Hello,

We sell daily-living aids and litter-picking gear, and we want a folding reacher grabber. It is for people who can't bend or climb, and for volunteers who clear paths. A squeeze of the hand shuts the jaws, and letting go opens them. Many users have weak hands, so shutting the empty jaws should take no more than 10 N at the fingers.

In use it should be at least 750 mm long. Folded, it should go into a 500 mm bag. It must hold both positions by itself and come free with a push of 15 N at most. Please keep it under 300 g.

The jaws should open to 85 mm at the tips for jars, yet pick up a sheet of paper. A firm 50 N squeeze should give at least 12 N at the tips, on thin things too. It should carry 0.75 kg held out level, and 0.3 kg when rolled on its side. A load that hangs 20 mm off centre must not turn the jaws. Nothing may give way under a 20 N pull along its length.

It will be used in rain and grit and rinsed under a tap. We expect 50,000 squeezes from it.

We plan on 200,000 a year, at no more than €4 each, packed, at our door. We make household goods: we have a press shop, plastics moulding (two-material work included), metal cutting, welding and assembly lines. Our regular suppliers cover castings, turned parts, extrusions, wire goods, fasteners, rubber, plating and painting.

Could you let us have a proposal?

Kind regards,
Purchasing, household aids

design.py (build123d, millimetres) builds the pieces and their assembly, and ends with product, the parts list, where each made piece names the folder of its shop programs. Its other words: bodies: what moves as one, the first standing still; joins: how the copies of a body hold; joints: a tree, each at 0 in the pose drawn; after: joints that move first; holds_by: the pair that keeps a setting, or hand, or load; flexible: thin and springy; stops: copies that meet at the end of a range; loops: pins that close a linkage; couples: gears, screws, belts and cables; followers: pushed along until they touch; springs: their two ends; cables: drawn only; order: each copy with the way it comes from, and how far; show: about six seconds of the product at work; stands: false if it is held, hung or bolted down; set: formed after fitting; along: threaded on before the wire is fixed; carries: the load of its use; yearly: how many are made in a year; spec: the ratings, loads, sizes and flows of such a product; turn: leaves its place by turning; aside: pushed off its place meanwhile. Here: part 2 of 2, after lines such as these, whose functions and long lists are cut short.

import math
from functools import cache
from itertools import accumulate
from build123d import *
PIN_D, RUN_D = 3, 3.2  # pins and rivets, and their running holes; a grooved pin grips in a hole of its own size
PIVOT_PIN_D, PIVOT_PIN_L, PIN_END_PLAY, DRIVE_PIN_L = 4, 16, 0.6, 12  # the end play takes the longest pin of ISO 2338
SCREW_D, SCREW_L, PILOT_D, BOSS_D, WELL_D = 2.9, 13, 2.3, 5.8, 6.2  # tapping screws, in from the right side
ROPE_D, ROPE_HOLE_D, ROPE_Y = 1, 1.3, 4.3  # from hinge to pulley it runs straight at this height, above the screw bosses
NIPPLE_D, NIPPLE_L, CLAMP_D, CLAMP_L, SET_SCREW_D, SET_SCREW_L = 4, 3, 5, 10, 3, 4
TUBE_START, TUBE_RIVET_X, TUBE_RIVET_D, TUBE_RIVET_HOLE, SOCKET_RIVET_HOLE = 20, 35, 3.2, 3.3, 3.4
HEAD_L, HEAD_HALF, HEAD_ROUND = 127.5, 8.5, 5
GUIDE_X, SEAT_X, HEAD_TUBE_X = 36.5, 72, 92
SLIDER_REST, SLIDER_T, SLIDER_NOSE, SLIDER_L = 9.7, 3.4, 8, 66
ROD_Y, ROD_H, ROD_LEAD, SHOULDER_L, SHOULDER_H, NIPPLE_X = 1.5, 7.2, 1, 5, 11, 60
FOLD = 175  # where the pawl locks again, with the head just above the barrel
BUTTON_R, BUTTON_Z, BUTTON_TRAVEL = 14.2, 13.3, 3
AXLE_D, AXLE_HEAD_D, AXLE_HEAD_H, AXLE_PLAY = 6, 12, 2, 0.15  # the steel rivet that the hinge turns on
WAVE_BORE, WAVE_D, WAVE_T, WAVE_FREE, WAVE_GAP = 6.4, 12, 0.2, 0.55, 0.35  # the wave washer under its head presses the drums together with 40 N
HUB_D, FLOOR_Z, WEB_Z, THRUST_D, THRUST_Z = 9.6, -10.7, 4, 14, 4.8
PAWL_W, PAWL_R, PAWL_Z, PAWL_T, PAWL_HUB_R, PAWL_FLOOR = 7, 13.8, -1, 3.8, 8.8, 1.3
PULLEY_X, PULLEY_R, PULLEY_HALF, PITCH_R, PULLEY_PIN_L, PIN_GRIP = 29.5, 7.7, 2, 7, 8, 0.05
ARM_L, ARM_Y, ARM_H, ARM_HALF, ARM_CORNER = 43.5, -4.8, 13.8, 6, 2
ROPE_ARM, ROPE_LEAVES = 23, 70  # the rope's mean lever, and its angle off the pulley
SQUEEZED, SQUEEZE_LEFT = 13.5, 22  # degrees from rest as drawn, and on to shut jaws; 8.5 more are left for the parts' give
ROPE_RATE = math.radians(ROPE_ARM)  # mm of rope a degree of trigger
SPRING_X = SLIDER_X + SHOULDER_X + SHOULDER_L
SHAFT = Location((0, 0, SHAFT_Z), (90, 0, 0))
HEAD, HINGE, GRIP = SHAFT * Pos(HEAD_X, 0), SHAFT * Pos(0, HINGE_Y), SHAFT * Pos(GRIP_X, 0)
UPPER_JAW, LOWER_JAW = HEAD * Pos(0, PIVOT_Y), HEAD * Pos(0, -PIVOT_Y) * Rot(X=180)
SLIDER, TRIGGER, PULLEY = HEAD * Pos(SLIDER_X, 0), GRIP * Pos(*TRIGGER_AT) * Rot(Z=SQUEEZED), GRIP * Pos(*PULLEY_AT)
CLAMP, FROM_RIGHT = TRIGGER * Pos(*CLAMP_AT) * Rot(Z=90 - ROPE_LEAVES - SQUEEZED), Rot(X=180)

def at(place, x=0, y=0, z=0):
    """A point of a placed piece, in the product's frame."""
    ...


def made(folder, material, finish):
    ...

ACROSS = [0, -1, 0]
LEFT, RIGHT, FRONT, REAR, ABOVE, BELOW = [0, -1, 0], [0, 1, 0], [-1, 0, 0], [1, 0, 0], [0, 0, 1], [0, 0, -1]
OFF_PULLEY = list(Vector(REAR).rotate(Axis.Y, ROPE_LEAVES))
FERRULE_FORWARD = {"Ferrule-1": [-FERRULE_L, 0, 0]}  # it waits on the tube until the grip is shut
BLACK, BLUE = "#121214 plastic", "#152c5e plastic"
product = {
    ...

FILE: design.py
    "pieces": {
        "Left grip shell": made("left_grip_shell", "ABS", BLACK),
        "Right grip shell": made("right_grip_shell", "ABS", BLACK),
        "Left grip pad": made("left_grip_pad", "TPE", BLUE),
        "Right grip pad": made("right_grip_pad", "TPE", BLUE),
        "Ferrule": made("ferrule", "ABS", BLACK),
        "Trigger": made("trigger", "PA6-GF30", BLACK),
        "Pulley": made("pulley", "acetal (POM)", BLACK),
        "Pulley block": made("pulley_block", "PA6-GF30", BLACK),
        "Rear tube": made("rear_tube", "aluminium 6063-T6", "aluminium"),
        "Front tube": made("front_tube", "aluminium 6063-T6", "aluminium"),
        "Rear housing": made("rear_housing", "PA6-GF30", BLACK),
        "Front housing": made("front_housing", "PA6-GF30", BLACK),
        "Pawl": made("pawl", "PBT-GF30", BLACK),
        "Button": made("button", "ABS", BLACK),
        "Lock spring": made("lock_spring", "stainless steel 304", "stainless steel"),
        "Left head shell": made("left_head_shell", "ABS", BLACK),
        "Right head shell": made("right_head_shell", "ABS", BLACK),
        "Jaw": made("jaw", "PA6-GF30", BLACK),
        "Jaw liner": made("jaw_liner", "TPE", BLUE),
        "Slider": made("slider", "acetal (POM)", "white plastic"),
        "Return spring": made("return_spring", "stainless steel 304", "stainless steel"),
        "Jaw rivet": {"bought": f"semi-tubular rivet JIS B 1215 {PIN_D} x {2 * HEAD_HALF + 2:g}", "material": "steel", "finish": "zinc steel", "set": True},
        "Hinge rivet": {"bought": f"semi-tubular flat head rivet JIS B 1215 {AXLE_D} x 22", "material": "steel", "finish": "zinc steel", "set": True},
        "Wave washer": {"bought": f"wave spring washer {WAVE_BORE} x {WAVE_D} x {WAVE_T}, three waves, {WAVE_FREE} high, 200 N/mm", "material": "spring steel", "finish": "blackened steel", "flexible": True},
        "Drive pin": {"bought": f"grooved pin ISO 8742 {PIN_D} x {DRIVE_PIN_L}", "material": "steel", "finish": "zinc steel"},  # grooved in the middle, plain in the jaws' slots
        "Rope nipple": {"bought": f"barrel nipple {NIPPLE_D} x {NIPPLE_L}, swaged on the rope by its maker", "material": "brass", "finish": "brass"},
        "Rope clamp": {"bought": f"screw nipple {CLAMP_D} x {CLAMP_L}, tapped M{SET_SCREW_D}", "material": "steel", "finish": "zinc steel",
                       "threads": [{"male": False, "d": SET_SCREW_D, "pitch": 0.5, "from": [0, 0, -CLAMP_L / 2], "to": [0, 0, ROPE_D / 2]}]},
        "Set screw": {"bought": f"ISO4026 M{SET_SCREW_D}x{SET_SCREW_L}"},
        "Pivot pin": {"bought": f"ISO2338 {PIVOT_PIN_D}x{PIVOT_PIN_L}"},
        "Pulley pin": {"bought": f"coiled spring pin ISO 8750 {PIN_D} x {PULLEY_PIN_L}", "material": "steel", "finish": "zinc steel"},
        "Screw": {"bought": f"TAPPING {SCREW_D}x{SCREW_L}"},
        "Tube rivet": {"bought": "blind rivet ISO 15977 3.2 x 6", "material": "aluminium", "finish": "aluminium", "set": True},
    },

    "bodies": {
        "grip": ["Left grip shell-1"],
        "trigger": ["Trigger-1", "Rope clamp-1", "Set screw-1"],
        "pulley": ["Pulley-1"],
        "pawl": ["Pawl-1"],
        "button": ["Button-1"],
        "front": ["Front housing-1", "Front tube-1", "Tube rivet-1", "Left head shell-1", "Right head shell-1", "Screw-1", "Jaw rivet-1", "Jaw rivet-2", "Return spring-1"],
        "slider": ["Slider-1", "Drive pin-1", "Rope nipple-1"],
        "upper jaw": ["Jaw-1", "Jaw liner-1"],
        "lower jaw": ["Jaw-2", "Jaw liner-2"],
    },
    "joins": [
        ["Left grip pad-1", "Left grip shell-1", "overmould"], ["Right grip pad-1", "Right grip shell-1", "overmould"],
        ["Jaw liner-1", "Jaw-1", "overmould"], ["Jaw liner-2", "Jaw-2", "overmould"],
        ["Drive pin-1", "Slider-1", "press"], ["Pulley pin-1", "Pulley block-1", "press"], ["Button-1", "Front housing-1", "snap"],
        ["Front tube-1", "Front housing-1", "press"], ["Rear tube-1", "Rear housing-1", "press"],
    ],
    "joints": [
        {"name": "squeeze", "type": "hinge", "on": "grip", "moves": "trigger", "at": at(TRIGGER), "axis": ACROSS, "range": [-SQUEEZED, SQUEEZE_LEFT], "holds_by": "hand"},
        {"name": "pulley", "type": "hinge", "on": "grip", "moves": "pulley", "at": at(PULLEY), "axis": RIGHT},
        {"name": "fold", "type": "hinge", "on": "grip", "moves": "front", "at": at(HINGE), "axis": RIGHT, "range": [0, FOLD], "after": {"press": BUTTON_TRAVEL}, "holds_by": ["Pawl-1", "Front housing-1"]},
        {"name": "press", "type": "slide", "on": "front", "moves": "button", "at": at(HINGE, z=BUTTON_Z), "axis": RIGHT, "range": [0, BUTTON_TRAVEL]},
        {"name": "unlock", "type": "slide", "on": "grip", "moves": "pawl", "at": at(HINGE, z=PAWL_Z), "axis": RIGHT, "range": [0, BUTTON_TRAVEL]},
        {"name": "draw", "type": "slide", "on": "front", "moves": "slider", "at": at(SLIDER), "axis": REAR, "range": [-ROPE_RATE * SQUEEZED, ROPE_RATE * SQUEEZE_LEFT]},
        {"name": "upper jaw", "type": "hinge", "on": "front", "moves": "upper jaw", "at": at(UPPER_JAW), "axis": LEFT},
        {"name": "lower jaw", "type": "hinge", "on": "front", "moves": "lower jaw", "at": at(LOWER_JAW), "axis": RIGHT},
    ],
    "couples": [
        {"follows": "draw", "drive": "squeeze", "ratio": ROPE_RATE, "cable": True},
    ],
    "loops": [{"between": [jaw, "slider"], "type": "slot", "at": at(SLIDER), "axis": ACROSS, "along": way} for jaw, way in (("upper jaw", BELOW), ("lower jaw", ABOVE))],
    "followers": [{"joint": "unlock", "between": ["Pawl-1", "Front housing-1", "Button-1"], "toward": -1}],
    "stops": [
        {"joint": "squeeze", "at": -SQUEEZED, "between": ["Slider-1", "Left head shell-1"]},
        {"joint": "squeeze", "at": SQUEEZE_LEFT, "between": ["Jaw liner-1", "Jaw liner-2"]},
        {"joint": "fold", "at": 0, "between": ["Front housing-1", "Rear housing-1"]},
        {"joint": "fold", "at": FOLD, "between": ["Front housing-1", "Rear housing-1"]},
        {"joint": "press", "at": 0, "between": ["Button-1", "Front housing-1"]},
        {"joint": "press", "at": BUTTON_TRAVEL, "between": ["Button-1", "Front housing-1"]},
    ],
    "springs": [
        {"copy": "Return spring-1", "from": ["slider", at(HEAD, SPRING_X, ROD_Y)], "to": ["front", at(HEAD, SEAT_X, ROD_Y)]},
        {"copy": "Lock spring-1", "from": ["grip", at(HINGE, z=FLOOR_Z)], "to": ["pawl", at(HINGE, z=PAWL_Z - PAWL_FLOOR)]},
    ],
    "cables": [{"d": ROPE_D, "finish": "stainless steel wire rope 7x19, pre-stretched", "through": [
        ["slider", at(SLIDER, NIPPLE_X, ROD_Y), REAR],
        ["slider", at(SLIDER, SLIDER_L, ROD_Y), REAR],
        ["front", at(SHAFT, -TUBE_START, ROPE_Y), REAR],
        ["front", at(SHAFT, -PAWL_HUB_R, ROPE_Y), REAR],
        ["grip", at(SHAFT, PAWL_HUB_R, ROPE_Y), REAR],
        ["grip", at(SHAFT, TUBE_START, ROPE_Y), REAR],
        ["grip", at(PULLEY, 0, PITCH_R), REAR],
        ["grip", at(PULLEY * Rot(Z=-ROPE_LEAVES), 0, PITCH_R), OFF_PULLEY],
        ["trigger", at(CLAMP), OFF_PULLEY],
        ["trigger", at(CLAMP, 0, ARM_Y), OFF_PULLEY]]}],

    # Liners and pads are moulded in place, not put on. The rope starts in the slider; its plain end is passed through each tube and housing while that is open,
    # then laid over the pulley and through the clamp. Last, with a 10 mm gauge between trigger tip and grip, it is drawn until the jaws shut, clamped and cut off
    "order": [
        {"group": "upper jaw", "steps": [{"put": ["Jaw-1"]}, {"put": ["Jaw liner-1"], "from": BELOW, "travel": 20}]},
        {"group": "lower jaw", "steps": [{"put": ["Jaw-2"]}, {"put": ["Jaw liner-2"], "from": ABOVE, "travel": 20}]},
        {"group": "slider", "steps": [
            {"put": ["Slider-1"]},
            {"put": ["Drive pin-1", "Rope nipple-1"], "from": LEFT, "travel": 15},
            {"put": ["Return spring-1"], "from": REAR, "travel": 50}]},
        {"group": "front", "steps": [
            {"put": ["Right head shell-1"]},
            {"put": ["@lower jaw"], "from": LEFT, "travel": 25},
            {"put": ["@slider"], "from": LEFT, "travel": 25},
            {"put": ["@upper jaw"], "from": LEFT, "travel": 25},
            {"put": ["Front tube-1"], "from": LEFT, "travel": 25},
            {"put": ["Left head shell-1"], "from": LEFT, "travel": 25},
            {"put": ["Screw-1"], "from": RIGHT, "travel": 15},
            {"put": ["Jaw rivet-1", "Jaw rivet-2"], "from": LEFT, "travel": 25},
            {"put": ["Front housing-1"], "from": REAR, "travel": 35},
            {"put": ["Tube rivet-1"], "from": RIGHT, "travel": 12}]},
        {"group": "trigger", "steps": [{"put": ["Trigger-1"]}, {"put": ["Rope clamp-1"], "from": RIGHT, "travel": 15}]},
        {"group": "left grip", "steps": [{"put": ["Left grip shell-1"]}, {"put": ["Left grip pad-1"], "from": LEFT, "travel": 20}]},
        {"group": "right grip", "steps": [
            {"put": ["Right grip shell-1"]},
            {"put": ["Right grip pad-1"], "from": RIGHT, "travel": 20},
            {"put": ["Pivot pin-1"], "from": LEFT, "travel": 20}]},
        {"group": "pulley", "steps": [
            {"put": ["Pulley block-1"]},
            {"put": ["Pulley-1"], "from": BELOW, "travel": 15},
            {"put": ["Pulley pin-1"], "from": LEFT, "travel": 12}]},
        {"put": ["Rear housing-1"]},
        {"put": ["Rear tube-1"], "from": REAR, "travel": 35},
        {"put": ["Tube rivet-2"], "from": RIGHT, "travel": 12},
        {"put": ["Lock spring-1"], "from": LEFT, "travel": 25},
        {"put": ["Pawl-1"], "from": LEFT, "travel": 20},
        {"put": ["@front"], "from": LEFT, "travel": 25},
        {"put": ["Wave washer-1"], "from": LEFT, "travel": 15},
        {"put": ["Hinge rivet-1"], "from": LEFT, "travel": 30},
        {"put": ["Button-1"], "from": LEFT, "travel": 15},
        {"put": ["Ferrule-1"], "from": REAR, "travel": 45},
        {"put": ["@right grip"], "from": RIGHT, "travel": 25, "aside": FERRULE_FORWARD},
        {"put": ["@pulley"], "from": LEFT, "travel": 20},
        {"put": ["@trigger"], "from": LEFT, "travel": 25, "turn": {"at": at(TRIGGER), "axis": ACROSS, "angle": SQUEEZE_LEFT}},
        {"put": ["@left grip"], "from": LEFT, "travel": 25, "aside": FERRULE_FORWARD},
        {"put": ["Screw-2", "Screw-3", "Screw-4", "Screw-5", "Screw-6"], "from": RIGHT, "travel": 25},
        {"put": ["Set screw-1"], "from": RIGHT, "travel": 12},
    ],
    "carries": [{"on": ["Jaw liner-1", "Jaw liner-2"], "newtons": 23, "way": FRONT},  # hanging along the shaft
                {"on": ["Jaw liner-1", "Jaw liner-2"], "newtons": 10}],  # held out level, which is all that a wrist bears
    "spec": {"size": [830, None, None], "grams": 235, "loads": [{"joint": "squeeze", "newtons": 50}],
             "work": [{"drive": "squeeze", "by": "hand", "out": "upper jaw", "travel": 31.5, "newtons": 1000}]},
    "show": [
        *[{"move": {"squeeze": angle, "pulley": angle * math.degrees(ROPE_RATE / PITCH_R)}, "seconds": seconds}
          for angle, seconds in ((-SQUEEZED, 0.6), (SQUEEZE_LEFT, 1.1), (-SQUEEZED, 0.8), (0, 0.5))],
        {"move": {"press": BUTTON_TRAVEL}, "seconds": 0.3},
        {"move": {"fold": FOLD}, "seconds": 1.4},
        {"move": {"press": 0}, "seconds": 0.3},
        {"move": {"press": BUTTON_TRAVEL}, "seconds": 0.3},
        {"move": {"fold": 0}, "seconds": 1.2},
        {"move": {"press": 0}, "seconds": 0.3},
    ],
}
